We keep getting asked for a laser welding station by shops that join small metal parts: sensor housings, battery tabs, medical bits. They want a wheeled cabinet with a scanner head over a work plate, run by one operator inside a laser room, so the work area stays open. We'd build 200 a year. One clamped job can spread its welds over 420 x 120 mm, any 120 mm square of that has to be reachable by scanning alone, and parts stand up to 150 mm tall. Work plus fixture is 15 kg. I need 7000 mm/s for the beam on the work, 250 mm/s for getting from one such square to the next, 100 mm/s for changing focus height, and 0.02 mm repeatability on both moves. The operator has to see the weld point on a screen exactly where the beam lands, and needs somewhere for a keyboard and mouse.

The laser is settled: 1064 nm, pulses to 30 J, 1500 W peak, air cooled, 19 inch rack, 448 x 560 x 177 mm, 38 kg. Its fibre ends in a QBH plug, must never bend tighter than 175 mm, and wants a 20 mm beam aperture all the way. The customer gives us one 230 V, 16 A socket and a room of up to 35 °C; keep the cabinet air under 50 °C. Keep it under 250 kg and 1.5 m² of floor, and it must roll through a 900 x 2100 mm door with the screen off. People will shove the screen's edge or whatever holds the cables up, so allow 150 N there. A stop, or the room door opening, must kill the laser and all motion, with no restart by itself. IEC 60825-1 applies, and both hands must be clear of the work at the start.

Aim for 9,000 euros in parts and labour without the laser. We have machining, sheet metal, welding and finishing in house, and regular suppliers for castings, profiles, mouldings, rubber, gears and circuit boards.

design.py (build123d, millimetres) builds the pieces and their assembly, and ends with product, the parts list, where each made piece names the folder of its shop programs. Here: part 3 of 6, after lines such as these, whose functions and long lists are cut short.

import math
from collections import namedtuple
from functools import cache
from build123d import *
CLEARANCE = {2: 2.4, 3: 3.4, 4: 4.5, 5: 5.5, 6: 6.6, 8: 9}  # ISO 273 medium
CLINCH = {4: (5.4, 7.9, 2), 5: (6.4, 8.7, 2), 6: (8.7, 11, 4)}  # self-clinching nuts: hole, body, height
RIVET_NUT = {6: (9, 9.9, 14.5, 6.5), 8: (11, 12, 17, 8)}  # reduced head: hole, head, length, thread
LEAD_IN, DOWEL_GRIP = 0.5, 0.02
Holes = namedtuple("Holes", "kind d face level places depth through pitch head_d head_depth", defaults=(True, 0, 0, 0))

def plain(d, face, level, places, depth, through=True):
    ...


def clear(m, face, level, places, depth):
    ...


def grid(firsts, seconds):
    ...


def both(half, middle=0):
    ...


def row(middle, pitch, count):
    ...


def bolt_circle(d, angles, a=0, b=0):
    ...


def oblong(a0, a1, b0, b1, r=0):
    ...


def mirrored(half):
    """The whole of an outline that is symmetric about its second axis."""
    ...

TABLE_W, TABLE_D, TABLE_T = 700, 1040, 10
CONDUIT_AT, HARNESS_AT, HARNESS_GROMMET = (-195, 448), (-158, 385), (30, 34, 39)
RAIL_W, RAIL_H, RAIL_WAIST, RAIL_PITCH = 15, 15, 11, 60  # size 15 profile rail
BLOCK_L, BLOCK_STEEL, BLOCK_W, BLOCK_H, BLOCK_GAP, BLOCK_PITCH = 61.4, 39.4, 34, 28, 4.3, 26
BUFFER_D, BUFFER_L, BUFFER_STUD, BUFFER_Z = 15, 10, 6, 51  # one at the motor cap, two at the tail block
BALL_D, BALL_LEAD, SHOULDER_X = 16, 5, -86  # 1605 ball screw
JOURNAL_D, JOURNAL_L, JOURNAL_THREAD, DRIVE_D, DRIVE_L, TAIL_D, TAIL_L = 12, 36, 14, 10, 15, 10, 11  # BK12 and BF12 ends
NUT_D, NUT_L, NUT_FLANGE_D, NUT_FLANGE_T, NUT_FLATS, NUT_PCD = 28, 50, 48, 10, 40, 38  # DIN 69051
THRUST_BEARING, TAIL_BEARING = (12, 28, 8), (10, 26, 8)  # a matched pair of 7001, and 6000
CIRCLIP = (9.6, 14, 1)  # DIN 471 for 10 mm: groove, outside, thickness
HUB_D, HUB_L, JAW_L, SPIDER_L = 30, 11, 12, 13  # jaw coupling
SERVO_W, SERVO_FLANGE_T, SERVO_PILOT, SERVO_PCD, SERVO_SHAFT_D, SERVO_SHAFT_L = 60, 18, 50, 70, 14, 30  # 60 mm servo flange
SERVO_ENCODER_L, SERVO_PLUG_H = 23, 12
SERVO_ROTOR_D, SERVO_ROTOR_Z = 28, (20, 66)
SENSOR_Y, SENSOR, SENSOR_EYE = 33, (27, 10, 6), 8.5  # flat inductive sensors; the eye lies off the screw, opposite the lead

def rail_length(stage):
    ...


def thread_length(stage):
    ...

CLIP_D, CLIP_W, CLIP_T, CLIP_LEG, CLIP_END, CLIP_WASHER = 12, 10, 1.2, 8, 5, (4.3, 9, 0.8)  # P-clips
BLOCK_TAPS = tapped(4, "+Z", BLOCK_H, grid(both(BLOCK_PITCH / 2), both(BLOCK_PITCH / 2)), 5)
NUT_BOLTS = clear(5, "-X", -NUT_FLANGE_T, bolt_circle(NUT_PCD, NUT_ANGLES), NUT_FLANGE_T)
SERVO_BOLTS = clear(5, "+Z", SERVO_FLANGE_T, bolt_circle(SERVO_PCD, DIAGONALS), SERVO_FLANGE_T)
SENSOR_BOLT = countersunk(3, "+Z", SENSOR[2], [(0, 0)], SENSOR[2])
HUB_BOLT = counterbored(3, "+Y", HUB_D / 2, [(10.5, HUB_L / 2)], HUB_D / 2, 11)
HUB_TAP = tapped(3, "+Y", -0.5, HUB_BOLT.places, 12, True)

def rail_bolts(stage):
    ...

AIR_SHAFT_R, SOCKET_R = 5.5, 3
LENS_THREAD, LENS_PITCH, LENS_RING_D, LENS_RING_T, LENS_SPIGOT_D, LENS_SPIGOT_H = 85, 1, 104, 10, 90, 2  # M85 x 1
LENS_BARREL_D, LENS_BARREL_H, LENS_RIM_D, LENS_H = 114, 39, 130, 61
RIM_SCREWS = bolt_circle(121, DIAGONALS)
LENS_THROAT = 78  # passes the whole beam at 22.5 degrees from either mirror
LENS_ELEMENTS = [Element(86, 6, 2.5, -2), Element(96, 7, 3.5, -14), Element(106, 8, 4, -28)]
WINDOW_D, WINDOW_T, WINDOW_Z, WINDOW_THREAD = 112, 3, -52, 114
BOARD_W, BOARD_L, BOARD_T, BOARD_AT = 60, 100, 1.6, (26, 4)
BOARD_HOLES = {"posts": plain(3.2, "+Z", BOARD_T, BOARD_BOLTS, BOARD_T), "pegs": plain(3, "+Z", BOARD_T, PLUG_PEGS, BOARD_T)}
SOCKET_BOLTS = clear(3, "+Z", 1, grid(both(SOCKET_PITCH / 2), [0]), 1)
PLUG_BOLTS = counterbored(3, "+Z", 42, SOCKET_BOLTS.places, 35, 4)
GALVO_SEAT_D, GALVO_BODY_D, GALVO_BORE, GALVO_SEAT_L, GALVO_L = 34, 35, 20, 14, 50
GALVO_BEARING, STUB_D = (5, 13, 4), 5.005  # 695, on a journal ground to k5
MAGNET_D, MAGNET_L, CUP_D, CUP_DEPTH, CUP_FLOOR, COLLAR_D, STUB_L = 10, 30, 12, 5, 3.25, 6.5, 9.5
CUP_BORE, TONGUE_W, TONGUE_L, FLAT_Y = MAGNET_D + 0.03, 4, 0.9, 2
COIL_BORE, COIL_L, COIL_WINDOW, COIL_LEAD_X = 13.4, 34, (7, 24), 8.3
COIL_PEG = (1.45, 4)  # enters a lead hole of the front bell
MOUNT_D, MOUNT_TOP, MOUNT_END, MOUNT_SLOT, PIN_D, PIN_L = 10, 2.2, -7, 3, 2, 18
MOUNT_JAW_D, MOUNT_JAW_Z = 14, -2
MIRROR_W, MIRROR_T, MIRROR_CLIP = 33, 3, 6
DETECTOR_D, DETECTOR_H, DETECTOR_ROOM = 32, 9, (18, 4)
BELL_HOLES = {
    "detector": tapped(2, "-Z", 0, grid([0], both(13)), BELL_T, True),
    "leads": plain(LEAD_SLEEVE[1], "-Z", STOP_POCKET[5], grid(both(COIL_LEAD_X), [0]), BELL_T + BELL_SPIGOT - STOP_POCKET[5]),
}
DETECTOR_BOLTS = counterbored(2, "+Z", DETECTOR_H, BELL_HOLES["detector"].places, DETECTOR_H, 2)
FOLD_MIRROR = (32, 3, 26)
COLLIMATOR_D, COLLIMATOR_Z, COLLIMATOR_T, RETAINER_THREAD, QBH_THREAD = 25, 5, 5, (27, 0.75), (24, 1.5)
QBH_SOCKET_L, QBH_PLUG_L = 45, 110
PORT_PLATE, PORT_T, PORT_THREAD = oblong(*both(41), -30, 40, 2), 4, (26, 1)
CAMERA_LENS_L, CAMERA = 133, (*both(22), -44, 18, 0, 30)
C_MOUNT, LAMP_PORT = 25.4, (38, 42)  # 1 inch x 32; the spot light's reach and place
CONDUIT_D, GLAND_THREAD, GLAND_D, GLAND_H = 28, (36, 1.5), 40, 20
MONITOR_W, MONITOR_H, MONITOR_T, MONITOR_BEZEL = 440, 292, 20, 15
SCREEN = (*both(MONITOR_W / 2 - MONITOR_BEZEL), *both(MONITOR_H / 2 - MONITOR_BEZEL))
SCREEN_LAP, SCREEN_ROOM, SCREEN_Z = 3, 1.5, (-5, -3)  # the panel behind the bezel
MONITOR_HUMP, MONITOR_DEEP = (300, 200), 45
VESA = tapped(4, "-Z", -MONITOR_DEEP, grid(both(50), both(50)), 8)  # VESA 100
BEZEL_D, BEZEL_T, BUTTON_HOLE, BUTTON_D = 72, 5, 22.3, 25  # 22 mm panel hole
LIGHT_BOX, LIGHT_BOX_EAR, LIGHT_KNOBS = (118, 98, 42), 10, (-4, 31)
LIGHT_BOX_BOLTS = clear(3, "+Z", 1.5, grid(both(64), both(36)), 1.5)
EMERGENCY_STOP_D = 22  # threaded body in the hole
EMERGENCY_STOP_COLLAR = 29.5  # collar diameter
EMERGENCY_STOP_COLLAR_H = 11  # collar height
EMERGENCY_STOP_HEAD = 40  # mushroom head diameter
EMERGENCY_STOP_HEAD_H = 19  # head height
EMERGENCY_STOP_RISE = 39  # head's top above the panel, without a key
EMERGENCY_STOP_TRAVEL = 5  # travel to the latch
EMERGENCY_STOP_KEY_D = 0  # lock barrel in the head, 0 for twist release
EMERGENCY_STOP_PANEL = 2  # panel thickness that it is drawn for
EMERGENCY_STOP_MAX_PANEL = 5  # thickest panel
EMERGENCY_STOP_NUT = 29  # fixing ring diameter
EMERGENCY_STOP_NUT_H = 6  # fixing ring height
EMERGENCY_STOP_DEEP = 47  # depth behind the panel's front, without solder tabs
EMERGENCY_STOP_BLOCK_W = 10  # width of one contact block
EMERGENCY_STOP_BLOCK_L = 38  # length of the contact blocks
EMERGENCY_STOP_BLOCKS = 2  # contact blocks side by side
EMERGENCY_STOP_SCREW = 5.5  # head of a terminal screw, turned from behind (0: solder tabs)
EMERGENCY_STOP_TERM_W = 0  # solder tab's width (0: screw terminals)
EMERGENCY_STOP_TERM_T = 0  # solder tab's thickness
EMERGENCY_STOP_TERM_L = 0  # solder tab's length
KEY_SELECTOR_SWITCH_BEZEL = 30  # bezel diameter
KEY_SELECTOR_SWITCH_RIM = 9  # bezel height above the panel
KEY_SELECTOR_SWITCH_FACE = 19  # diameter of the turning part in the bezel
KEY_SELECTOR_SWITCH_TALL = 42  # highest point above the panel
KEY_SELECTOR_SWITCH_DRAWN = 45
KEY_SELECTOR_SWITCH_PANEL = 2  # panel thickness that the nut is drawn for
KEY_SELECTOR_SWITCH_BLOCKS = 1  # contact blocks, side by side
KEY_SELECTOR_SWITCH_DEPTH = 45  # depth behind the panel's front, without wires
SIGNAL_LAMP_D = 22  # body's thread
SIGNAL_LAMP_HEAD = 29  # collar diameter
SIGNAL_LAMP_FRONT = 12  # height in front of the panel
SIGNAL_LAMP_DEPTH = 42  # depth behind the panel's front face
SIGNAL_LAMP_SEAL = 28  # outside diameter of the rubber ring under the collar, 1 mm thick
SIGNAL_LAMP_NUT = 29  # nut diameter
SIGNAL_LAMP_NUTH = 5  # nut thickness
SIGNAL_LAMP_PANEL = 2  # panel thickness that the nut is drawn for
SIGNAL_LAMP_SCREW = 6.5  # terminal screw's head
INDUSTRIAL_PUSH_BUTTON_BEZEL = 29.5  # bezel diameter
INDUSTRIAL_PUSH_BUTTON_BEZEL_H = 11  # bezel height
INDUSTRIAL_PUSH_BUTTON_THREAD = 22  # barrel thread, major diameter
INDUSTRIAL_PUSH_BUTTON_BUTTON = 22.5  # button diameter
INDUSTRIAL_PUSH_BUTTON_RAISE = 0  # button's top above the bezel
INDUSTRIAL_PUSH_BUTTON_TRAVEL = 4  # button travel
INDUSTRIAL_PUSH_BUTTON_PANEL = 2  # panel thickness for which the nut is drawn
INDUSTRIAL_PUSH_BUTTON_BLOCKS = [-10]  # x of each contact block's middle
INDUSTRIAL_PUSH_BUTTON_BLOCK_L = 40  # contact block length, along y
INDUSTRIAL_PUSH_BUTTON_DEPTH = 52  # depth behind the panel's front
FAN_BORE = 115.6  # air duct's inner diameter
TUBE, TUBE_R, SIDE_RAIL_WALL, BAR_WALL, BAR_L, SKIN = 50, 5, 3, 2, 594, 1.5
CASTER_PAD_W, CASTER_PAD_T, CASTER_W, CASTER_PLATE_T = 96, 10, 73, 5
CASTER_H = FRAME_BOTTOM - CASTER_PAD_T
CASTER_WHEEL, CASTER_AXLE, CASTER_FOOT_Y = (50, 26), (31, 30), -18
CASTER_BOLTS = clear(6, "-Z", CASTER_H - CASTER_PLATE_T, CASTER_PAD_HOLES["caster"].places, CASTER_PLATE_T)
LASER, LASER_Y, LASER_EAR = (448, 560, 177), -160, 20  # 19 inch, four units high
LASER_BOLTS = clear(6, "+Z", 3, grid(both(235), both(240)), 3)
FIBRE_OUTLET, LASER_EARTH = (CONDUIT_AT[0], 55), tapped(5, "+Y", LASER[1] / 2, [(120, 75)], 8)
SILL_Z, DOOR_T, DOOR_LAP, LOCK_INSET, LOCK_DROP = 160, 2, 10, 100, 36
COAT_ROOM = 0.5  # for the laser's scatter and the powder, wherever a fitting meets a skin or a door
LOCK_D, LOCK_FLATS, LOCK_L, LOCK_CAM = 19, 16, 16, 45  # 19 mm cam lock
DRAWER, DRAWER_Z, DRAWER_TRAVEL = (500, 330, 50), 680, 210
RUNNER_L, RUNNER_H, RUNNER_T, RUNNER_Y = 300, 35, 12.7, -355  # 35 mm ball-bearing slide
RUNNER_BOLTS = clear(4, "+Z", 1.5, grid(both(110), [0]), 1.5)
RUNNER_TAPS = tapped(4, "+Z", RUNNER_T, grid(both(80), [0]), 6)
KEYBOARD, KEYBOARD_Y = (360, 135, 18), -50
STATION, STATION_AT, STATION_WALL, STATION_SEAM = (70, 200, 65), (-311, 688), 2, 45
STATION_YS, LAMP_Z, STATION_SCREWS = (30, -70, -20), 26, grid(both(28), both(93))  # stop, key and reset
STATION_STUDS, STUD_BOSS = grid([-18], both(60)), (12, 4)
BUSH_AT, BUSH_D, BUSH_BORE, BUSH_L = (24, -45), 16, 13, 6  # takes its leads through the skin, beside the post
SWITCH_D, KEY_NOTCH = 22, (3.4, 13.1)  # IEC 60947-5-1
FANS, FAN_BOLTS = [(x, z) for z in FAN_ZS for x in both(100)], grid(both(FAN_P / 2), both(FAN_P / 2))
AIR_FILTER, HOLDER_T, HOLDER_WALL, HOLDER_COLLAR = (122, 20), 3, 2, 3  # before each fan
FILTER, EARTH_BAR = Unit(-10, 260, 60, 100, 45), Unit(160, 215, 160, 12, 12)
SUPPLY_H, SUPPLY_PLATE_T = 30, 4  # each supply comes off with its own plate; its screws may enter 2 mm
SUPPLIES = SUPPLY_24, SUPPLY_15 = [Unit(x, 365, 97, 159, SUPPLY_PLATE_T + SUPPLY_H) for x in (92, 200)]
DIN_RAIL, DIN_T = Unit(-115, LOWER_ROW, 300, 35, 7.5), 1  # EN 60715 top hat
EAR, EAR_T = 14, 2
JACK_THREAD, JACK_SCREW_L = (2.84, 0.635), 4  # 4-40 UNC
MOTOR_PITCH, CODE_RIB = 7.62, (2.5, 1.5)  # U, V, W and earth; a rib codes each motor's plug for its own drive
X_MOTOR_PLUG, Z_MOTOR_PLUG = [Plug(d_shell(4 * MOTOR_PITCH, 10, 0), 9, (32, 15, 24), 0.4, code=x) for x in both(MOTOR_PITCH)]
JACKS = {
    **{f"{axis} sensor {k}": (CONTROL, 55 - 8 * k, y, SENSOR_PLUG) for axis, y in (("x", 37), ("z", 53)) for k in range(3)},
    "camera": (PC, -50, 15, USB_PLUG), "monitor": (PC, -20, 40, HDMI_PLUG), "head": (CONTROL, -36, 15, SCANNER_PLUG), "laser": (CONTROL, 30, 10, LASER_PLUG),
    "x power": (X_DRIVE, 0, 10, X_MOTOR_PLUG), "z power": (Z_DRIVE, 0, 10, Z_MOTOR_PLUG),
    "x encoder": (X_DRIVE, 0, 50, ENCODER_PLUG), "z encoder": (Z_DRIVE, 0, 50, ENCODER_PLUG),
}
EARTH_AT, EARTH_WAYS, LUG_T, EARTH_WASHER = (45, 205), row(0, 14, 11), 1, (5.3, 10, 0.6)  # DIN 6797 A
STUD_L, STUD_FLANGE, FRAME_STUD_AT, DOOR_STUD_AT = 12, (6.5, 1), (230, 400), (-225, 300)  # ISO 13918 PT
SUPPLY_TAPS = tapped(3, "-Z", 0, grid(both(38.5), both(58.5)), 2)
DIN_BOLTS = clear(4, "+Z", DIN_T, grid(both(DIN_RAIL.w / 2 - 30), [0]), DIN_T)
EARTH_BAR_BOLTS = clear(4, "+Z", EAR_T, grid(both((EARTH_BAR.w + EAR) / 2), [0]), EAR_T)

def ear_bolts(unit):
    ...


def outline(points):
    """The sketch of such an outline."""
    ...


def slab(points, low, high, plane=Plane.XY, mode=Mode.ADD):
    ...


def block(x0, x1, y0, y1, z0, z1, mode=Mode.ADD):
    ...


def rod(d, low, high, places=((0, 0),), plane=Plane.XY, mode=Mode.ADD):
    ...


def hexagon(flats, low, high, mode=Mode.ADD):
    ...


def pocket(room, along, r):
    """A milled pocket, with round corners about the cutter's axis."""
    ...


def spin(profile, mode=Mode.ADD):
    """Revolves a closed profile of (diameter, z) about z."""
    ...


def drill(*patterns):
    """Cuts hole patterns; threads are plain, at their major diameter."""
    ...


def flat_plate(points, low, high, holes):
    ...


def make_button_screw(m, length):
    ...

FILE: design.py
@cache
def make_nut(m, flats, height):
    with BuildPart() as nut:
        hexagon(flats, 0, height)
        rod(m, 0, height, mode=Mode.SUBTRACT)
    return nut.part


@cache
def make_ring(bore, d, height):
    with BuildPart() as ring:
        spin(oblong(bore, d, 0, height))
    return ring.part


@cache
def make_clinch_nut(m):
    hole, body, height = CLINCH[m]
    with BuildPart() as nut:
        spin([(m, -0.9), (hole, -0.9), (hole, 0), (body, 0), (body, height), (m, height)])
    return nut.part


def make_rivet_nut(m):
    hole, head, length, threaded = RIVET_NUT[m]
    with BuildPart() as nut:
        spin([(m + 1, 0), (head, 0), (hole, (hole - head) / 2), (hole, 0.4 - length), (hole - 0.8, -length), (m, -length), (m, threaded - length), (m + 1, threaded - length)])
    return nut.part


def make_insert_nut():
    """ISO 10511 M4."""
    with BuildPart() as nut:
        hexagon(7, 0, 3.2)
        spin([(0, 3.2), (6.6, 3.2), (6.6, 5, 0.5), (0, 5)])
        rod(4, 0, 5, mode=Mode.SUBTRACT)
    return nut.part


def make_weld_stud():
    with BuildPart() as stud:
        spin([(0, 0), (STUD_FLANGE[0], 0), STUD_FLANGE, (5, STUD_FLANGE[1]), (5, STUD_L - 0.5), (4, STUD_L), (0, STUD_L)])
    return stud.part


def make_cable_clip(d):
    """From its screw; the leads run along y, on the -x side."""
    reach = d / 2 + CLIP_LEG
    loop = [(-reach, d / 2 + CLIP_T)]
    with BuildPart() as clip:
        slab([(1 - reach, -CLIP_W / 2), (CLIP_END, -CLIP_W / 2, 4), (CLIP_END, CLIP_W / 2, 4), (1 - reach, CLIP_W / 2)], 0, 2 * CLIP_T)
        rod(d + 2 * CLIP_T, *both(CLIP_W / 2), loop, Plane.XZ)
        rod(d, *both(CLIP_W / 2), loop, Plane.XZ, Mode.SUBTRACT)
        rod(4.4, 0, 2 * CLIP_T, mode=Mode.SUBTRACT)
    return clip.part


def make_cable_tie(d):
    """Drawn tight about z, with its tail cut off."""
    with BuildPart() as tie:
        spin(oblong(d, d + 2.4, *both(2.4)))
        block(d / 2 + 0.6, d / 2 + 6, *both(3.5), *both(3.8))
    return tie.part


@cache
def make_standoff(length):
    with BuildPart() as post:
        hexagon(5.5, 0, length)
        rod(3, -6, 0)
        rod(3, length - 5, length, mode=Mode.SUBTRACT)
    return post.part


def make_table_grommet():
    bore, hole, flange = HARNESS_GROMMET
    with BuildPart() as grommet:
        spin([(bore, 2), (flange, 2, 1.5), (flange, 0), (hole, 0), (hole, -TABLE_T), (flange, -TABLE_T), (flange, -TABLE_T - 2, 1.5), (bore, -TABLE_T - 2)])
    return grommet.part


# ================================================================ bought: axes
def inner_ring_d(size):
    return size[0] + 0.3 * (size[1] - size[0])


def raceway(size, play=0):
    """The track of the balls in the inner ring."""
    d, width = inner_ring_d(size) + play, size[2]
    return [(d, 0.3 * width), (d - 0.15 * width, 0.4 * width), (d - 0.15 * width, 0.6 * width), (d, 0.7 * width)]


def make_inner_ring(size):
    bore, _, width = size
    with BuildPart() as ring:
        spin([(bore, 0.2), (bore + 0.4, 0), (inner_ring_d(size), 0), *raceway(size), (inner_ring_d(size), width), (bore + 0.4, width), (bore, width - 0.2)])
    return ring.part


@cache
def make_outer_ring(size):
    """With its balls and its two seals, which lie below the faces."""
    bore, d, width = size
    seal, race = inner_ring_d(size) + 0.1, d - 0.3 * (d - bore)
    with BuildPart() as ring:
        spin([(seal, 0.4), (race, 0.4), (race, 0), (d - 0.6, 0), (d, 0.3), (d, width - 0.3), (d - 0.6, width), (race, width), (race, width - 0.4), (seal, width - 0.4), *raceway(size, 0.1)[::-1]])
    return ring.part


def rail_section(play=0):
    side, waist = RAIL_W / 2 + play, RAIL_WAIST / 2 + play
    return mirrored([(side, 0), (side, 0.45 * RAIL_H), (waist, 0.58 * RAIL_H), (waist, 0.68 * RAIL_H), (side, 0.8 * RAIL_H), (side, RAIL_H + play)])


def make_rail(stage):
    with BuildPart() as rail:
        slab(rail_section(), *both(rail_length(stage) / 2), Plane.YZ)
        drill(rail_bolts(stage))
    return rail.part


def make_rail_block():
    with BuildPart() as runner:
        block(*both(BLOCK_STEEL / 2), *both(BLOCK_W / 2), BLOCK_GAP, BLOCK_H)
        block(*both(BLOCK_L / 2), *both(BLOCK_W / 2 - 0.5), BLOCK_GAP, BLOCK_H - 1)  # end caps and wipers
        slab(rail_section(0.05), *both(BLOCK_L / 2), Plane.YZ, Mode.SUBTRACT)
        drill(BLOCK_TAPS)
    return runner.part


def make_ball_screw(stage):
    """Along z from the shoulder that seats on the fixed bearings."""
    end, start = thread_length(stage), -JOURNAL_L - DRIVE_L
    groove = end + TAIL_BEARING[2]
    with BuildPart() as screw:
        spin([(0, start), (DRIVE_D - 1, start), (DRIVE_D, start + LEAD_IN), (DRIVE_D, -JOURNAL_L), (JOURNAL_D, -JOURNAL_L), (JOURNAL_D, 0), (BALL_D, 0), (BALL_D, end), (TAIL_D, end),
              (TAIL_D, groove), (CIRCLIP[0], groove), (CIRCLIP[0], groove + 1.1), (TAIL_D, groove + 1.1), (TAIL_D, end + TAIL_L - LEAD_IN), (TAIL_D - 1, end + TAIL_L), (0, end + TAIL_L)])
    return screw.part


def make_ball_nut():
    with BuildPart() as nut:
        rod(NUT_FLANGE_D, -NUT_FLANGE_T, 0, plane=Plane.YZ)
        block(-NUT_FLANGE_T, 0, *both(NUT_FLANGE_D), *both(NUT_FLATS / 2), mode=Mode.INTERSECT)
        rod(NUT_D, 0, NUT_L - NUT_FLANGE_T, plane=Plane.YZ)
        chamfer(nut.edges().sort_by(Axis.X)[-1], 0.8)
        rod(BALL_D + 0.1, -NUT_FLANGE_T, NUT_L, plane=Plane.YZ, mode=Mode.SUBTRACT)
        drill(NUT_BOLTS)
    return nut.part


def make_circlip():
    with BuildPart() as clip:
        spin(oblong(*CIRCLIP[:2], 0, CIRCLIP[2]))
        block(0, CIRCLIP[1], *both(1), 0, CIRCLIP[2], mode=Mode.SUBTRACT)
    return clip.part


def jaws(start, low, high, mode=Mode.ADD):
    """Two opposite claws of a coupling hub."""
    for angle in (start, start + 180):
        section = Rot(0, 0, angle) * (Plane.XZ * outline(oblong(8, HUB_D / 2, low, high)))
        revolve(section, Axis.Z, 50, mode=mode)


def make_coupling_hub(bore):
    with BuildPart() as hub:
        spin(oblong(bore, HUB_D, 0, HUB_L))
        jaws(20, HUB_L, HUB_L + JAW_L)
        block(0, HUB_D, *both(0.5), 0, HUB_L, mode=Mode.SUBTRACT)  # the clamp's slit
        drill(HUB_BOLT, HUB_TAP)
    return hub.part


def make_coupling_spider():
    with BuildPart() as spider:
        spin(oblong(8, HUB_D - 0.5, 0, SPIDER_L))
        jaws(20, 0, SPIDER_L, Mode.SUBTRACT)
        jaws(110, 0, SPIDER_L, Mode.SUBTRACT)
    return spider.part


def servo_plugs(stage):
    """Heights of the power and the encoder plug."""
    return (stage.motor_l - SERVO_ENCODER_L - 22, stage.motor_l - 13)


def make_servo(stage):
    """Flange face on z = 0, the body above it, the plugs toward +y."""
    half, neck = SERVO_W / 2, stage.motor_l - SERVO_ENCODER_L
    with BuildPart() as motor:
        slab(oblong(*both(half), *both(half), 4), 0, SERVO_FLANGE_T)
        for low, high, inset in ((SERVO_FLANGE_T, SERVO_FLANGE_T + 1, 1), (SERVO_FLANGE_T + 1, neck, 0), (neck, neck + 1, 1.5)):
            slab(mirrored([(half - 9, inset - half), (half - inset, 9 - half), (half - inset, half - 9), (half - 9, half - inset)]), low, high)
        slab(mirrored([(half - 11, 0.5 - half), (half - 0.5, 11 - half), (half - 0.5, half - 11), (half - 11, half - 0.5)]), neck + 1, stage.motor_l)
        chamfer(motor.edges().group_by(Axis.Z)[-1], 2)
        rod(11, SERVO_FLANGE_T, stage.motor_l, SERVO_BOLTS.places, mode=Mode.SUBTRACT)  # flutes for the driver
        rod(SERVO_PILOT, -3, 0)
        for z in servo_plugs(stage):
            slab(oblong(*both(12), half - 3, half + SERVO_PLUG_H, 2), z - 10, z + 10)
        rod(SERVO_SHAFT_D + 0.1, -3, neck, mode=Mode.SUBTRACT)
        rod(SERVO_ROTOR_D + 0.6, SERVO_ROTOR_Z[0] - 0.1, SERVO_ROTOR_Z[1] + 0.1, mode=Mode.SUBTRACT)
        drill(SERVO_BOLTS)
    return motor.part


def make_servo_rotor():
    with BuildPart() as rotor:
        rod(SERVO_SHAFT_D, -SERVO_SHAFT_L, SERVO_ROTOR_Z[1] + 12)
        chamfer(rotor.edges().sort_by(Axis.Z)[0], LEAD_IN)
        rod(SERVO_ROTOR_D, *SERVO_ROTOR_Z)
    return rotor.part


def make_sensor():
    with BuildPart() as sensor:
        block(*both(SENSOR[0] / 2), *both(SENSOR[1] / 2), 0, SENSOR[2])
        drill(SENSOR_BOLT)
    return sensor.part


def make_buffer():
    with BuildPart() as buffer:
        spin([(0, -BUFFER_STUD), (4, -BUFFER_STUD), (4, 0), (BUFFER_D, 0), (BUFFER_D - 2, BUFFER_L, 1), (0, BUFFER_L)])
    return buffer.part


# ================================================================ bought: scanner and optics
def make_magnet():
    """Magnetised across the tongues on its ends."""
    with BuildPart() as magnet:
        rod(MAGNET_D, -TONGUE_L, MAGNET_L + TONGUE_L)
        chamfer(magnet.edges().filter_by(GeomType.CIRCLE), 0.4)
        with Locations(*[(0, y, z) for y in both((TONGUE_W + MAGNET_D) / 2) for z in (-TONGUE_L / 2, MAGNET_L + TONGUE_L / 2)]):
            Box(MAGNET_D, MAGNET_D, TONGUE_L, mode=Mode.SUBTRACT)
    return magnet.part


def make_galvo_coil():
    """Two saddle coils in series, bonded into a tube."""
    with BuildPart() as coil:
        spin(oblong(COIL_BORE, GALVO_BORE - 0.06, *both(COIL_L / 2), 1))
        pocket((*both(GALVO_BORE), *both(COIL_WINDOW[0] / 2), *both(COIL_WINDOW[1] / 2)), "X", 2)
        rod(COIL_PEG[0], -COIL_L / 2 - COIL_PEG[1], 1 - COIL_L / 2, BELL_HOLES["leads"].places)
    return coil.part


def make_scan_mirror(reach):
    """Clipped corners, and a root that tapers into the mount; `reach` is from the motor's nose to its middle."""
    half, tip = MIRROR_W / 2, -2 * reach - MOUNT_END
    with BuildPart() as mirror_blank:
        slab(mirrored([(half - MIRROR_CLIP, tip), (half, tip + MIRROR_CLIP), (half, MOUNT_END - MIRROR_CLIP), (MOUNT_JAW_D / 2, MOUNT_END + MOUNT_SLOT)]), *both(MIRROR_T / 2), Plane.XZ)
    return mirror_blank.part


def make_detector():
    with BuildPart() as detector:
        spin([(DETECTOR_ROOM[0], 0), (DETECTOR_D, 0), (DETECTOR_D, DETECTOR_H), (0, DETECTOR_H), (0, DETECTOR_ROOM[1]), DETECTOR_ROOM])
        drill(DETECTOR_BOLTS)
    return detector.part


def make_detector_vane():
    """A butterfly on a hub that caps the rear stub."""
    with BuildPart() as vane:
        spin([(GALVO_BEARING[0] + 0.04, -1.8), (8, -1.8), (8, 0.5), (0, 0.5), (0, 0), (GALVO_BEARING[0] + 0.04, 0)])
        block(*both(2), -FLAT_Y - 1, -FLAT_Y - 0.02, -1.8, 0)  # lies on the stub's flat
        for angle in (-45, 135):
            revolve(Rot(0, 0, angle) * (Plane.XZ * outline(oblong(3, 7, 0, 0.5))), Axis.Z, 90)
    return vane.part


def make_driver_board():
    return flat_plate(oblong(*both(BOARD_W / 2), *both(BOARD_L / 2)), 0, BOARD_T, BOARD_HOLES)


def make_field_lens():
    """The barrel, from the shoulder of its M85 x 1 thread."""
    steps = [*[(e.d + 0.1, e.z) for e in LENS_ELEMENTS], (WINDOW_D + 0.1, WINDOW_Z)]
    bore = [p for (d, z), above in zip(steps, [LENS_THROAT, *[d for d, _ in steps]]) for p in ((above, z), (d, z))]
    with BuildPart() as barrel:
        spin([(LENS_THROAT, 8), *bore, (WINDOW_D + 0.1, WINDOW_Z - WINDOW_T), (WINDOW_THREAD, WINDOW_Z - WINDOW_T), (WINDOW_THREAD, -LENS_H),
              (LENS_RIM_D - 3, -LENS_H), (LENS_RIM_D, 1.5 - LENS_H), (LENS_RIM_D, -LENS_BARREL_H - 1.5), (LENS_RIM_D - 3, -LENS_BARREL_H),
              (LENS_BARREL_D - 3, -LENS_BARREL_H), (LENS_BARREL_D - 3, -29), (LENS_BARREL_D, -28), (LENS_BARREL_D, -7), (LENS_RING_D - 2, 0), (LENS_THREAD, 0), (LENS_THREAD, 8)])
        rod(8, -27, -10, bolt_circle(LENS_BARREL_D + 6, [a + b for a in range(0, 360, 45) for b in (-8, 0, 8)]), mode=Mode.SUBTRACT)  # grip flutes
        with BuildSketch(Plane.XY.offset(-LENS_H)):  # ribbed rim
            with PolarLocations(LENS_RIM_D / 2, 60):
                Rectangle(1.2, 1.2, rotation=45)
        extrude(amount=LENS_H - LENS_BARREL_H, mode=Mode.SUBTRACT)
        add([Pos(x, y, -LENS_BARREL_H) * make_button_screw(3, 6) for x, y in RIM_SCREWS])  # hold the rim to the barrel
    return barrel.part


def make_lens(d, edge, bulge):
    """Plano-convex: the flat side on z = 0, the glass below it."""
    with BuildPart() as lens:
        with BuildSketch(Plane.XZ):
            with BuildLine():
                Polyline((0, -edge - bulge), (0, 0), (d / 2 - 0.4, 0), (d / 2, -0.4), (d / 2, -edge), (d / 2 - 1.5, -edge))
                TangentArc((0, -edge - bulge), (d / 2 - 1.5, -edge), tangent=(1, 0))
            make_face()
        revolve(axis=Axis.Z)
    return lens.part


def make_window():
    with BuildPart() as window:
        rod(WINDOW_D, -WINDOW_T, 0)
    return window.part


def make_o_ring(bore, cord):
    with BuildPart() as ring:
        Torus((bore + cord) / 2, cord / 2)
    return ring.part


def make_retainer(bore, d, height):
    """A threaded pressure ring with two spanner slots."""
    with BuildPart() as ring:
        spin(oblong(bore, d, -height, 0))
        block(*both(d), *both(1), -height, 1 - height, mode=Mode.SUBTRACT)
    return ring.part


def make_fold_mirror():
    with BuildPart() as glass:
        block(*both(FOLD_MIRROR[0] / 2), -FOLD_MIRROR[1], 0, *both(FOLD_MIRROR[2] / 2))
    return glass.part


def make_qbh_socket():
    with BuildPart() as socket:
        spin([(16, -10), (QBH_THREAD[0], -10), (QBH_THREAD[0], 0), (34, 0), (34, 20), (38, 22), (38, QBH_SOCKET_L - 2), (34, QBH_SOCKET_L), (16, QBH_SOCKET_L)])
    return socket.part


def make_qbh_plug():
    with BuildPart() as plug:
        spin([(0, -38), (12, -38), (15.96, -30), (15.96, 0), (26, 0), (26, 70), (18, 75), (11, QBH_PLUG_L), (0, QBH_PLUG_L)])
    return plug.part


def make_camera_lens():
    with BuildPart() as lens:
        spin([(20, -PORT_T), (PORT_THREAD[0], -PORT_T), (PORT_THREAD[0], 0), (36, 0), (36, 60), (44, 62), (44, 88), (40, 88), (40, 98), (54, 100, 1), (54, CAMERA_LENS_L - 6, 1), (34, CAMERA_LENS_L - 4),
              (34, CAMERA_LENS_L), (C_MOUNT, CAMERA_LENS_L), (C_MOUNT, CAMERA_LENS_L + 4), (20, CAMERA_LENS_L + 4)])
        rod(14, -LAMP_PORT[0], -16, [(0, LAMP_PORT[1])], Plane.YZ)  # coaxial spot light
    return lens.part


def make_camera():
    with BuildPart() as camera:
        slab(oblong(*CAMERA[:4], 10), *CAMERA[4:])
        rod(C_MOUNT, 0, 8, mode=Mode.SUBTRACT)
    return camera.part


def make_head_socket():
    with BuildPart() as socket:
        slab(oblong(*both(26.5), *both(6.25), 1), 0, 1)
        slab(oblong(*both(20), *both(5), SOCKET_R), -9, 0)
        slab(oblong(*both(19), *both(4), 2), 1, 7)
        drill(SOCKET_BOLTS)
    return socket.part


def make_head_plug():
    with BuildPart() as plug:
        slab(oblong(*both(20), *both(5), 2), 1, 7)
        slab(oblong(*both(28), *both(8), 3), 7, 42)
        slab(oblong(*both(19), *both(4), 2), 1, 7, mode=Mode.SUBTRACT)
        drill(PLUG_BOLTS)
    return plug.part


def make_conduit_gland():
    with BuildPart() as gland:
        spin([(CONDUIT_D + 1, -TABLE_T), (GLAND_THREAD[0], -TABLE_T), (GLAND_THREAD[0], 0), (GLAND_D - 2, 0), (GLAND_D - 2, GLAND_H, 3), (CONDUIT_D + 1, GLAND_H)])
        hexagon(GLAND_D, 0, 6)
        rod(CONDUIT_D + 1, 0, 6, mode=Mode.SUBTRACT)
    return gland.part


# ================================================================ bought: controls and cabinet fittings
def screen_panel(margin, behind=0):
    return (*both(SCREEN[1] + margin), *both(SCREEN[3] + margin), SCREEN_Z[0] - behind, SCREEN_Z[1])


def make_monitor():
    with BuildPart() as monitor:
        slab(oblong(*both(MONITOR_W / 2), *both(MONITOR_H / 2), 5), -MONITOR_T, 0)
        chamfer(monitor.edges().group_by(Axis.Z)[-1], 1.5)
        slab(oblong(*both(MONITOR_HUMP[0] / 2), *both(MONITOR_HUMP[1] / 2), 20), -MONITOR_DEEP, -MONITOR_T)
        chamfer(monitor.edges().group_by(Axis.Z)[0], 6)
        block(*SCREEN, SCREEN_Z[1], 0, mode=Mode.SUBTRACT)
        block(*screen_panel(SCREEN_LAP + SCREEN_ROOM, 0.3), mode=Mode.SUBTRACT)
        drill(VESA)
    return monitor.part


def make_screen():
    with BuildPart() as screen:
        block(*screen_panel(SCREEN_LAP))
    return screen.part


def make_light_controller():
    width, depth, height = LIGHT_BOX
    with BuildPart() as case:
        slab(oblong(*both(width / 2), 0, height, 1.5), *both(depth / 2), Plane.XZ)
        slab(oblong(*both(width / 2 + LIGHT_BOX_EAR), *both(depth / 2), 3), 0, 1.5)
        block(-51, -41, -depth / 2 - 3, -depth / 2, 13, 28)  # rocker switch
        rod(3, depth / 2, depth / 2 + 1, [(7, 11), (19, 11)], Plane.XZ)  # channel lamps
        rod(5, -width / 2 - 2, -width / 2, grid(both(38), [30]), Plane.YZ)  # lid screws
        drill(LIGHT_BOX_BOLTS)
    return case.part


def make_light_knob():
    with BuildPart() as knob:
        spin([(0, 0), (19, 0), (19, 1.5), (14, 2), (13, 14, 1.5), (0, 14)])
        block(*both(0.5), 0, 8, 13.4, 14, mode=Mode.SUBTRACT)
    return knob.part


def make_start_button():
    with BuildPart() as button:
        spin([(0, -32), (18, -32), (18, -20), (22, -20), (22, 0), (BUTTON_D, 0), (BUTTON_D - 2, 1.8), (19, 1.8), (18, 3.2), (10, 4.2), (0, 4.4)])
    return button.part


def make_mains_plug():
    with BuildPart() as plug:
        spin([(0, 0), (14, 0), (18, 22), (36, 32), (36, 55), (0, 55)])
        rod(4.8, 55, 74, grid([0], both(9.5)))
    return plug.part


def make_lock_barrel():
    with BuildPart() as barrel:
        rod(LOCK_D, -LOCK_L, 0)
        block(*both(LOCK_FLATS / 2), *both(LOCK_D), -LOCK_L, 0, mode=Mode.INTERSECT)
        spin([(0, 0), (28, 0), (26, 4), (14, 4), (14, 3), (0, 3)])
        block(*both(1), *both(4), -8, 4, mode=Mode.SUBTRACT)  # keyway
    return barrel.part


def make_lock_cam():
    """Cranked, so that its tip bears behind the skin."""
    grip = -DOOR_T - SKIN - COAT_ROOM
    with BuildPart() as cam:
        slab([(-8, -LOCK_L), (-8, -LOCK_L - 2), (18, -LOCK_L - 2), (29, grip - 2), (LOCK_CAM, grip - 2), (LOCK_CAM, grip), (28, grip), (17, -LOCK_L)], *both(8), Plane.YZ)
        hexagon(8, -LOCK_L - 5, -LOCK_L - 2)
    return cam.part


def make_caster():
    with BuildPart() as caster:
        slab(oblong(*both(CASTER_W / 2), *both(CASTER_W / 2), 6), CASTER_H - CASTER_PLATE_T, CASTER_H)
        rod(58, CASTER_H - 16, CASTER_H - CASTER_PLATE_T)
        slab([(-46, 16), (58, 16, 6), (58, 45, 10), (30, CASTER_H - 16), (-46, CASTER_H - 16, 10)], *both(21), Plane.YZ)
        block(*both(CASTER_WHEEL[1] / 2), 4, 60, 0, 57, mode=Mode.SUBTRACT)
        rod(8, *both(21), [CASTER_AXLE], Plane.YZ, Mode.SUBTRACT)
        rod(12, 16, 50, [(0, CASTER_FOOT_Y)], mode=Mode.SUBTRACT)
        drill(CASTER_BOLTS)
    return caster.part


def make_caster_wheel():
    with BuildPart() as wheel:
        rod(CASTER_WHEEL[0], *both(CASTER_WHEEL[1] / 2), [CASTER_AXLE], Plane.YZ)
        fillet(wheel.edges().filter_by(GeomType.CIRCLE), 3)
        rod(8, *both(21), [CASTER_AXLE], Plane.YZ)
    return wheel.part


def make_caster_foot():
    with BuildPart() as foot:
        spin([(0, 0), (48, 0), (48, 8, 2), (20, 10), (20, 16), (12, 16), (12, 44), (0, 44)])
    return foot.part


def runner_section(play=0):
    return mirrored([(12 + play, 5 - play), (12 + play, 6 - play), (14 + play, 6 - play), (14 + play, 8.5 + play), (12 + play, 8.5 + play), (12 + play, RUNNER_T)])


def make_runner_channel():
    """The fixed member: x along it, z off the hanger; a stop lug at each side of its middle."""
    with BuildPart() as channel:
        block(*both(RUNNER_L / 2), *both(RUNNER_H / 2), 0, 10)
        slab(runner_section(0.1), *both(RUNNER_L / 2), Plane.YZ, Mode.SUBTRACT)
        block(*both(RUNNER_L / 2), *both(12.1), 1.5, 6, mode=Mode.SUBTRACT)
        for y in both(8):
            block(*both(3, DRAWER_TRAVEL + 9 - RUNNER_L / 2), *both(2.5, y), 1.5, 4.7)
        drill(RUNNER_BOLTS)
    return channel.part


def make_runner_bar():
    with BuildPart() as bar:
        slab(runner_section(), *both(RUNNER_L / 2), Plane.YZ)
        for y in both(8):
            block(*both(3, 3 - RUNNER_L / 2), *both(2.5, y), 2, 5)
        rod(10, 0, RUNNER_T, RUNNER_BOLTS.places, mode=Mode.SUBTRACT)  # for the driver
        drill(RUNNER_TAPS)
    return bar.part


def make_keyboard():
    with BuildPart() as keyboard:
        slab(oblong(*both(KEYBOARD[0] / 2), *both(KEYBOARD[1] / 2), 8), 0, KEYBOARD[2] - 4)
        with BuildSketch(Plane.XY.offset(KEYBOARD[2] - 4)):
            with Locations((-42, 0)), GridLocations(19, 21, 13, 5):
                Rectangle(16, 17)
            with Locations((130, 0)):
                Rectangle(76, 90)
        extrude(amount=4)
    return keyboard.part


def make_laser_source():
    width, depth, height = LASER
    with BuildPart() as laser:
        block(*both(width / 2), *both(depth / 2), 0, height)
        block(*both(width / 2 + LASER_EAR), *both(depth / 2), 0, 3)
        for side in (-1, 1):  # air grilles
            with Locations(*[(x, side * depth / 2, z) for x in row(0, 120, 3) for z in row(125, 12, 6)]):
                Box(100, 6, 6, mode=Mode.SUBTRACT)
        rod(24, depth / 2, depth / 2 + 30, [FIBRE_OUTLET[::-1]], Plane.ZX)
        for x in both(width / 2 - 24):  # handles
            slab(oblong(-depth / 2 - 40, -depth / 2 + 12, *both(60, height / 2), 12), *both(5, x), Plane.YZ)
            slab(oblong(-depth / 2 - 30, -depth / 2, *both(50, height / 2), 4), *both(5, x), Plane.YZ, Mode.SUBTRACT)
        drill(LASER_BOLTS, LASER_EARTH)
    return laser.part


def code_rib(kind):
    low = min(p[1] for p in kind.nose)
    return (*both(CODE_RIB[0] / 2, kind.code), low - CODE_RIB[1], low, -kind.deep, 0)


def make_unit_plug(kind):
    """The nose lies below z = 0, the grip above."""
    side, (width, thick, height) = max(p[1] for p in kind.nose), kind.grip
    with BuildPart() as plug:
        slab(oblong(*both(width / 2), *both(thick / 2), 1.5), 0, height)
        slab(kind.nose, -kind.deep, 0)
        if kind.latch > 0:
            slab([(side, -kind.deep), (side + kind.latch, -4), (side, -4)], *both(1.5), Plane.YZ)
        if kind.latch < 0:
            block(*both(1.5), side + kind.latch, side, -6, -4, mode=Mode.SUBTRACT)
        if kind.screws:
            rod(JACK_THREAD[0], -JACK_SCREW_L, 0, grid(both(kind.screws / 2), [0]))
            rod(6, height, height + 8, grid(both(kind.screws / 2), [0]))
        if kind.code:
            block(*code_rib(kind))
    return plug.part


def make_coding_key():
    """Closes, in each drive, the groove for the other motor's plug."""
    with BuildPart() as key:
        block(*code_rib(X_MOTOR_PLUG._replace(code=0)))
    return key.part


def make_eared_unit(unit):
    """A cased unit with a mounting ear above and below, and sockets and cooling ribs on its face."""
    sockets = [Pos(x, y, unit.deep) * make_unit_plug(kind) for owner, x, y, kind in JACKS.values() if owner._replace(x=unit.x) == unit]
    with BuildPart() as case:
        slab(oblong(*both(unit.w / 2), *both(unit.h / 2), 2), 0, unit.deep)
        block(*both(10), *both(unit.h / 2 + EAR), 0, EAR_T)
        with Locations(*[(0, y, unit.deep) for y in row(-unit.h / 4, 7, 5)]):
            Box(unit.w - 12, 3, 4, mode=Mode.SUBTRACT)
        for socket in sockets:
            add(socket, mode=Mode.SUBTRACT)
        drill(ear_bolts(unit))
    return case.part


def make_earth_bar():
    unit = EARTH_BAR
    with BuildPart() as bar:
        block(*both(unit.w / 2), *both(unit.h / 2), 0, unit.deep)
        block(*both(unit.w / 2 + EAR), *both(unit.h / 2), 0, EAR_T)
        rod(6, -unit.h / 2 - 3, 0, grid(EARTH_WAYS, [unit.deep / 2]), Plane.XZ)  # clamping screws
        drill(EARTH_BAR_BOLTS)
    return bar.part


def station_shell(low, high, room):
    """The walls of one half of the control station, with a boss in each corner."""
    width, length, _ = STATION
    slab(oblong(*both(width / 2), *both(length / 2), 6), low, high)
    slab(oblong(*both(width / 2 - STATION_WALL), *both(length / 2 - STATION_WALL), 4), *room, mode=Mode.SUBTRACT)
    rod(11, low, high, STATION_SCREWS)


def make_station_base():
    with BuildPart() as base:
        station_shell(0, STATION_SEAM, (STATION_WALL, STATION_SEAM))
        rod(BUSH_D, -BUSH_L, 0, [BUSH_AT])
        rod(BUSH_BORE, -BUSH_L, STATION_WALL, [BUSH_AT], mode=Mode.SUBTRACT)
        rod(STUD_BOSS[0], 0, STUD_BOSS[1], STATION_STUDS)
        drill(Holes("counterbored", CLEARANCE[5], "-Z", 0, STATION_STUDS, STUD_BOSS[1], True, 0, STUD_FLANGE[0] + 1, STUD_FLANGE[1] + COAT_ROOM))
        drill(plain(BUTTON_HOLE, "+Y", STATION[1] / 2, [(0, LAMP_Z)], STATION_WALL))
    return base.part


def make_station_cover():
    top = STATION[2]
    with BuildPart() as cover:
        station_shell(STATION_SEAM, top, (STATION_SEAM, top - STATION_WALL))
        drill(plain(BUTTON_HOLE, "+Z", top, grid([0], STATION_YS), STATION_WALL))
        for y in STATION_YS:  # against turning
            block(*both(KEY_NOTCH[0] / 2), y, y + KEY_NOTCH[1], top - STATION_WALL, top, mode=Mode.SUBTRACT)
        rod(8, top - 4, top, STATION_SCREWS, mode=Mode.SUBTRACT)
        rod(7, top - 4, top - 1.5, STATION_SCREWS)  # captive screws
    return cover.part

def make_filter_holder():
    half, seat = AIR_FILTER[0] / 2, HOLDER_T + HOLDER_COLLAR
    with BuildPart() as holder:
        slab(oblong(*both(half + HOLDER_WALL), *both(half + HOLDER_WALL), 3), 0, seat + AIR_FILTER[1])
        block(*both(half), *both(half), HOLDER_T, seat + AIR_FILTER[1], mode=Mode.SUBTRACT)
        rod(FAN_BORE + 2 * HOLDER_WALL, 0, seat)
        rod(FAN_BORE, 0, seat, mode=Mode.SUBTRACT)
        with Locations((0, 0, HOLDER_T / 2)), GridLocations(1, 9, 1, 12):  # finger guard
            Box(2 * half, 1.5, HOLDER_T)
        drill(clear(4, "+Z", HOLDER_T, FAN_BOLTS, HOLDER_T))
    return holder.part


def make_filter_mat():
    with BuildPart() as mat:
        block(*both(AIR_FILTER[0] / 2), *both(AIR_FILTER[0] / 2), 0, AIR_FILTER[1])
    return mat.part


def make_filter_grille():
    half = AIR_FILTER[0] / 2 + HOLDER_WALL
    with BuildPart() as grille:
        slab(oblong(*both(half), *both(half), 3), 0, HOLDER_WALL)
        with GridLocations(half - 3, 9, 2, 13):
            Box(half - 6, 7, 2 * HOLDER_WALL, mode=Mode.SUBTRACT)
    return grille.part


def make_supply():
    unit = SUPPLY_24
    with BuildPart() as supply:
        block(*both(unit.w / 2), *both(unit.h / 2), 0, SUPPLY_H)
        with Locations(*[(0, y, SUPPLY_H) for y in row(-8, 12, 10)]):
            Box(unit.w - 20, 4, 2, mode=Mode.SUBTRACT)
        drill(SUPPLY_TAPS)
    return supply.part


def make_din_rail():
    half, top = DIN_RAIL.h / 2, DIN_RAIL.deep
    with BuildPart() as rail:
        slab(mirrored([(13.5, 0), (13.5, top - DIN_T), (half, top - DIN_T), (half, top), (13.5 - DIN_T, top), (13.5 - DIN_T, DIN_T)]), *both(DIN_RAIL.w / 2), Plane.YZ)
        drill(DIN_BOLTS)
    return rail.part


def make_din_unit(unit):
    """Switchgear whose foot clips behind the lips of the rail."""
    half, top = DIN_RAIL.h / 2, DIN_RAIL.deep
    with BuildPart() as case:
        slab(mirrored([(half, top), (half, top - DIN_T), (half - 0.6, top - DIN_T), (half, 4), (unit.h / 2, 4), (unit.h / 2, unit.deep - 12), (22, unit.deep - 12), (22, unit.deep)]), *both(unit.w / 2), Plane.YZ)
    return case.part


def make_earth_lug():
    with BuildPart() as lug:
        rod(EARTH_WASHER[1], 0, LUG_T)
        block(*both(2.5), 0, 10, 0, LUG_T)
        block(*both(2.5), 10, 18, 0, 5)
        rod(EARTH_WASHER[0], 0, LUG_T, mode=Mode.SUBTRACT)
    return lug.part


# ================================================================ bought: catalogue units
def make_emergency_stop_body():
    with BuildPart() as body:
        Cylinder(EMERGENCY_STOP_COLLAR / 2, EMERGENCY_STOP_COLLAR_H, align=(Align.CENTER, Align.CENTER, Align.MIN))
        fillet(body.edges().group_by(Axis.Z)[-1], 1.2)
        Cylinder(EMERGENCY_STOP_D / 2, EMERGENCY_STOP_MAX_PANEL + EMERGENCY_STOP_NUT_H + 2, rotation=(180, 0, 0), align=(Align.CENTER, Align.CENTER, Align.MIN))
        with Locations((0, 0, EMERGENCY_STOP_COLLAR_H)):
            Cylinder(0.41 * EMERGENCY_STOP_D + 0.15, 2 * EMERGENCY_STOP_TRAVEL + 2, mode=Mode.SUBTRACT)  # the head's stem slides here
    return body.part


def make_emergency_stop_head():
    with BuildPart() as head:
        with Locations((0, 0, EMERGENCY_STOP_RISE - EMERGENCY_STOP_HEAD_H / 2)):
            Cylinder(EMERGENCY_STOP_HEAD / 2, EMERGENCY_STOP_HEAD_H)
        fillet(head.edges().group_by(Axis.Z)[-1], 0.5 * EMERGENCY_STOP_HEAD_H)
        fillet(head.edges().group_by(Axis.Z)[0], 1.5)
        with Locations((0, 0, EMERGENCY_STOP_COLLAR_H - 0.8)):
            Cylinder(0.41 * EMERGENCY_STOP_D, EMERGENCY_STOP_RISE - EMERGENCY_STOP_COLLAR_H - 2, align=(Align.CENTER, Align.CENTER, Align.MIN))
        if EMERGENCY_STOP_KEY_D:
            with Locations((0, 0, EMERGENCY_STOP_RISE - 1)):
                Cylinder(EMERGENCY_STOP_KEY_D / 2, 5, align=(Align.CENTER, Align.CENTER, Align.MIN))
            with Locations((0, 0, EMERGENCY_STOP_RISE + 4)):
                Box(2, 0.55 * EMERGENCY_STOP_KEY_D, 6, mode=Mode.SUBTRACT)  # keyway
        else:
            with BuildSketch(Plane.XY.offset(EMERGENCY_STOP_RISE)):  # arrows that show the way to turn
                for a in (0, 120, 240):
                    SlotArc(CenterArc((0, 0), 0.19 * EMERGENCY_STOP_HEAD, a, 60), 0.035 * EMERGENCY_STOP_HEAD)
                    with Locations(Location((0.19 * EMERGENCY_STOP_HEAD * math.cos(math.radians(a)), 0.19 * EMERGENCY_STOP_HEAD * math.sin(math.radians(a)), 0), (0, 0, a + 30))):
                        RegularPolygon(0.07 * EMERGENCY_STOP_HEAD, 3)
            extrude(amount=-0.7, mode=Mode.SUBTRACT)
    return head.part


def make_emergency_stop_nut():
    with BuildPart() as nut:
        with Locations((0, 0, -EMERGENCY_STOP_PANEL - EMERGENCY_STOP_NUT_H / 2)):
            Cylinder(EMERGENCY_STOP_NUT / 2, EMERGENCY_STOP_NUT_H)
            with PolarLocations(EMERGENCY_STOP_NUT / 2, 12):
                Cylinder(0.05 * EMERGENCY_STOP_NUT, EMERGENCY_STOP_NUT_H, mode=Mode.SUBTRACT)
            Cylinder(EMERGENCY_STOP_D / 2, EMERGENCY_STOP_NUT_H, mode=Mode.SUBTRACT)
    return nut.part


def make_emergency_stop_contacts():
    top = -EMERGENCY_STOP_MAX_PANEL - EMERGENCY_STOP_NUT_H - 2
    with BuildPart() as contacts:
        with Locations((0, 0, top - 3)):
            Box(EMERGENCY_STOP_COLLAR, EMERGENCY_STOP_COLLAR, 6)  # coupling on the body's end
        fillet(contacts.edges().filter_by(Axis.Z), 2)
        with Locations((0, 0, (top - 6 - EMERGENCY_STOP_DEEP) / 2)):
            with GridLocations(EMERGENCY_STOP_BLOCK_W, 0, EMERGENCY_STOP_BLOCKS, 1):
                Box(EMERGENCY_STOP_BLOCK_W - 0.3, EMERGENCY_STOP_BLOCK_L, EMERGENCY_STOP_DEEP + top - 6)
        if EMERGENCY_STOP_SCREW:
            with GridLocations(EMERGENCY_STOP_BLOCK_W, EMERGENCY_STOP_BLOCK_L, EMERGENCY_STOP_BLOCKS, 2):
                with Locations((0, 0, 8 - EMERGENCY_STOP_DEEP)):
                    Box(4.5, 12, 4.5, mode=Mode.SUBTRACT)  # the wire goes in at the block's end
            with GridLocations(EMERGENCY_STOP_BLOCK_W, EMERGENCY_STOP_BLOCK_L - 10, EMERGENCY_STOP_BLOCKS, 2):
                with Locations((0, 0, -EMERGENCY_STOP_DEEP)):
                    Cylinder(EMERGENCY_STOP_SCREW / 2 + 0.5, 6, mode=Mode.SUBTRACT)
                with Locations((0, 0, 2.2 - EMERGENCY_STOP_DEEP)):
                    Cylinder(EMERGENCY_STOP_SCREW / 2, 2.4)  # terminal screw, sunk
                with Locations((0, 0, 1 - EMERGENCY_STOP_DEEP)):
                    Box(EMERGENCY_STOP_SCREW, 1, 1.6, mode=Mode.SUBTRACT)
        else:
            with Locations((0, 0, -EMERGENCY_STOP_DEEP - EMERGENCY_STOP_TERM_L / 2)):
                with GridLocations(EMERGENCY_STOP_BLOCK_W, EMERGENCY_STOP_BLOCK_L - 1.6 * EMERGENCY_STOP_TERM_W, EMERGENCY_STOP_BLOCKS, 2):
                    Box(EMERGENCY_STOP_TERM_W, EMERGENCY_STOP_TERM_T, EMERGENCY_STOP_TERM_L)
    return contacts.part


def make_key_selector_switch_head():
    with BuildPart() as head:
        with Locations((0, 0, KEY_SELECTOR_SWITCH_RIM / 2)):
            Cylinder(KEY_SELECTOR_SWITCH_BEZEL / 2, KEY_SELECTOR_SWITCH_RIM)
        chamfer(head.edges().group_by(Axis.Z)[-1], 1.5)
        with Locations((0, 0, -8)):
            Cylinder(11, 16)  # M22 barrel through the panel
        with Locations((0, 11.5, -0.4 * KEY_SELECTOR_SWITCH_PANEL)):
            Box(3, 2.4, 0.8 * KEY_SELECTOR_SWITCH_PANEL)  # lug that sits in the hole's notch
        with Locations((0, 0, KEY_SELECTOR_SWITCH_RIM / 2 + 1)):
            Cylinder(KEY_SELECTOR_SWITCH_FACE / 2 + 0.15, KEY_SELECTOR_SWITCH_RIM - 2, mode=Mode.SUBTRACT)  # pocket for the turning part
        with Locations((0, 0, -9)):
            Cylinder(8, 14, mode=Mode.SUBTRACT)
    return head.part


def make_key_selector_switch_nut():
    with BuildPart() as nut:
        with Locations((0, 0, -KEY_SELECTOR_SWITCH_PANEL - 2.5)):
            Cylinder(14.3, 5)
            Cylinder(11, 5, mode=Mode.SUBTRACT)
            with PolarLocations(14.6, 12):
                Cylinder(1.2, 5, mode=Mode.SUBTRACT)  # grips for the ring spanner
    return nut.part


def make_key_selector_switch_lock():
    with BuildPart() as lock:
        with Locations((0, 0, KEY_SELECTOR_SWITCH_RIM / 2 + 1.75)):
            Cylinder(KEY_SELECTOR_SWITCH_FACE / 2, KEY_SELECTOR_SWITCH_RIM - 0.5)
        chamfer(lock.edges().group_by(Axis.Z)[-1], 0.6)
        with Locations((0, 0, (KEY_SELECTOR_SWITCH_RIM + KEY_SELECTOR_SWITCH_TALL) / 2 - 6)):
            Box(2, 8, KEY_SELECTOR_SWITCH_TALL - KEY_SELECTOR_SWITCH_RIM - 12)  # the key's blade
        with BuildSketch(Plane.YZ):
            with Locations((0, KEY_SELECTOR_SWITCH_TALL - 10)):
                RectangleRounded(24, 20, 7)
            with Locations((0, KEY_SELECTOR_SWITCH_TALL - 5)):
                Circle(2.5, mode=Mode.SUBTRACT)  # for a key ring
        extrude(amount=1, both=True)
    return lock.part.rotate(Axis.Z, KEY_SELECTOR_SWITCH_DRAWN)


def make_key_selector_switch_contacts():
    deep = KEY_SELECTOR_SWITCH_DEPTH - 20
    with BuildPart() as block:
        with Locations((0, 0, -16)):
            Box(30, 34, 8)  # carrier, clamped on the barrel
        with Locations((0, 0, -14)):
            Cylinder(11.05, 4, mode=Mode.SUBTRACT)
        with Locations((0, 0, -20 - deep / 2)):
            with GridLocations(20, 1, KEY_SELECTOR_SWITCH_BLOCKS, 1):
                Box(9.8, 40, deep)
        with Locations((0, 0, -KEY_SELECTOR_SWITCH_DEPTH)):
            with GridLocations(20, 30, KEY_SELECTOR_SWITCH_BLOCKS, 2):
                Cylinder(3.3, 8, mode=Mode.SUBTRACT)
        with Locations((0, 0, -KEY_SELECTOR_SWITCH_DEPTH + 3)):
            with GridLocations(20, 30, KEY_SELECTOR_SWITCH_BLOCKS, 2):
                Cylinder(2.9, 2)  # terminal screws
                with Locations((0, 0, -1)):
                    Box(5, 0.8, 1.2, mode=Mode.SUBTRACT)
        with Locations((0, 0, -KEY_SELECTOR_SWITCH_DEPTH + 8)):
            with GridLocations(20, 40, KEY_SELECTOR_SWITCH_BLOCKS, 2):
                Box(5, 8, 4, mode=Mode.SUBTRACT)  # wire entries
    return block.part


def make_signal_lamp():
    """Sealed in one with its lens and its two terminals."""
    collar, bay = SIGNAL_LAMP_FRONT / 4, 9 - SIGNAL_LAMP_DEPTH
    with BuildPart() as lamp:
        rod(SIGNAL_LAMP_D, -SIGNAL_LAMP_DEPTH, 0)
        rod(SIGNAL_LAMP_SEAL, 0, 1)
        rod(SIGNAL_LAMP_HEAD, 1, collar)
        rod(SIGNAL_LAMP_HEAD - 2, collar, SIGNAL_LAMP_FRONT)
        fillet(lamp.edges().group_by(Axis.Z)[-1], 3.5)
        for x in both(SIGNAL_LAMP_D / 2 + 1):  # a bay for each terminal, with a wall between
            block(*both(SIGNAL_LAMP_D / 2, x), *both(7), -SIGNAL_LAMP_DEPTH, bay, mode=Mode.SUBTRACT)
        rod(SIGNAL_LAMP_SCREW, bay - 4, bay, grid(both(6), [0]))
    return lamp.part


def make_signal_lamp_nut():
    with BuildPart() as nut:
        with Locations((0, 0, -SIGNAL_LAMP_PANEL)):
            Cylinder(SIGNAL_LAMP_NUT / 2, SIGNAL_LAMP_NUTH, align=(Align.CENTER, Align.CENTER, Align.MAX))
            Cylinder(SIGNAL_LAMP_D / 2 + 0.05, SIGNAL_LAMP_NUTH, align=(Align.CENTER, Align.CENTER, Align.MAX), mode=Mode.SUBTRACT)
        with Locations((0, 0, -SIGNAL_LAMP_PANEL - SIGNAL_LAMP_NUTH / 2)):
            with PolarLocations(SIGNAL_LAMP_NUT / 2 + 0.5, 12):  # finger grips
                Cylinder(1.5, SIGNAL_LAMP_NUTH, mode=Mode.SUBTRACT)
    return nut.part


def make_industrial_push_button_barrel():
    with BuildPart() as barrel:
        with Locations((0, 0, INDUSTRIAL_PUSH_BUTTON_BEZEL_H / 2)):
            Cylinder(INDUSTRIAL_PUSH_BUTTON_BEZEL / 2, INDUSTRIAL_PUSH_BUTTON_BEZEL_H)
        chamfer(barrel.edges().sort_by(Axis.Z)[-1], 2.2)
        with Locations((0, 0, -9)):
            Cylinder(INDUSTRIAL_PUSH_BUTTON_THREAD / 2, 18)
        with Locations((0, 0, 1)):
            Cylinder(INDUSTRIAL_PUSH_BUTTON_BUTTON / 2 + 0.15, 20, align=(Align.CENTER, Align.CENTER, Align.MIN), mode=Mode.SUBTRACT)
        with Locations((0, INDUSTRIAL_PUSH_BUTTON_THREAD / 2, -0.8)):
            Box(3, 2.4, 1.6)  # key for the notch in the panel
    return barrel.part


def make_industrial_push_button_button():
    with BuildPart() as button:
        with Locations((0, 0, 1.2 + INDUSTRIAL_PUSH_BUTTON_TRAVEL)):
            Cylinder(INDUSTRIAL_PUSH_BUTTON_BUTTON / 2, INDUSTRIAL_PUSH_BUTTON_BEZEL_H + INDUSTRIAL_PUSH_BUTTON_RAISE - 1.2 - INDUSTRIAL_PUSH_BUTTON_TRAVEL, align=(Align.CENTER, Align.CENTER, Align.MIN))
        fillet(button.edges().sort_by(Axis.Z)[-1], 0.8)
    return button.part


def make_industrial_push_button_nut():
    with BuildPart() as nut:
        with BuildSketch(Plane.XY.offset(-INDUSTRIAL_PUSH_BUTTON_PANEL)):
            Circle(14)
            with PolarLocations(14, 12):
                Circle(1, mode=Mode.SUBTRACT)  # grips for the ring spanner
            Circle(INDUSTRIAL_PUSH_BUTTON_THREAD / 2 + 0.05, mode=Mode.SUBTRACT)
        extrude(amount=-5)
    return nut.part


def make_industrial_push_button_blocks():
    with BuildPart() as blocks:
        with BuildSketch(Plane.XY.offset(-14)):
            RectangleRounded(30, INDUSTRIAL_PUSH_BUTTON_BLOCK_L, 2)  # collar that clips on the barrel
        extrude(amount=-10)
        with Locations((0, 0, -14)):
            Cylinder(INDUSTRIAL_PUSH_BUTTON_THREAD / 2 + 0.05, 8, mode=Mode.SUBTRACT)
        with Locations(*[(x, 0, -12 - INDUSTRIAL_PUSH_BUTTON_DEPTH / 2) for x in INDUSTRIAL_PUSH_BUTTON_BLOCKS]):
            Box(9.6, INDUSTRIAL_PUSH_BUTTON_BLOCK_L - 2, INDUSTRIAL_PUSH_BUTTON_DEPTH - 24)
        with Locations(*[(x, s * (INDUSTRIAL_PUSH_BUTTON_BLOCK_L / 2 - 6), -INDUSTRIAL_PUSH_BUTTON_DEPTH) for x in INDUSTRIAL_PUSH_BUTTON_BLOCKS for s in (-1, 1)]):
            Cylinder(3.3, 8, mode=Mode.SUBTRACT)  # terminal screws
        with Locations(*[(x, s * (INDUSTRIAL_PUSH_BUTTON_BLOCK_L / 2 - 6), -INDUSTRIAL_PUSH_BUTTON_DEPTH + 3) for x in INDUSTRIAL_PUSH_BUTTON_BLOCKS for s in (-1, 1)]):
            Cylinder(2.8, 2.4)
            Box(6, 0.8, 1.2, align=(Align.CENTER, Align.CENTER, Align.MAX), mode=Mode.SUBTRACT)
    return blocks.part
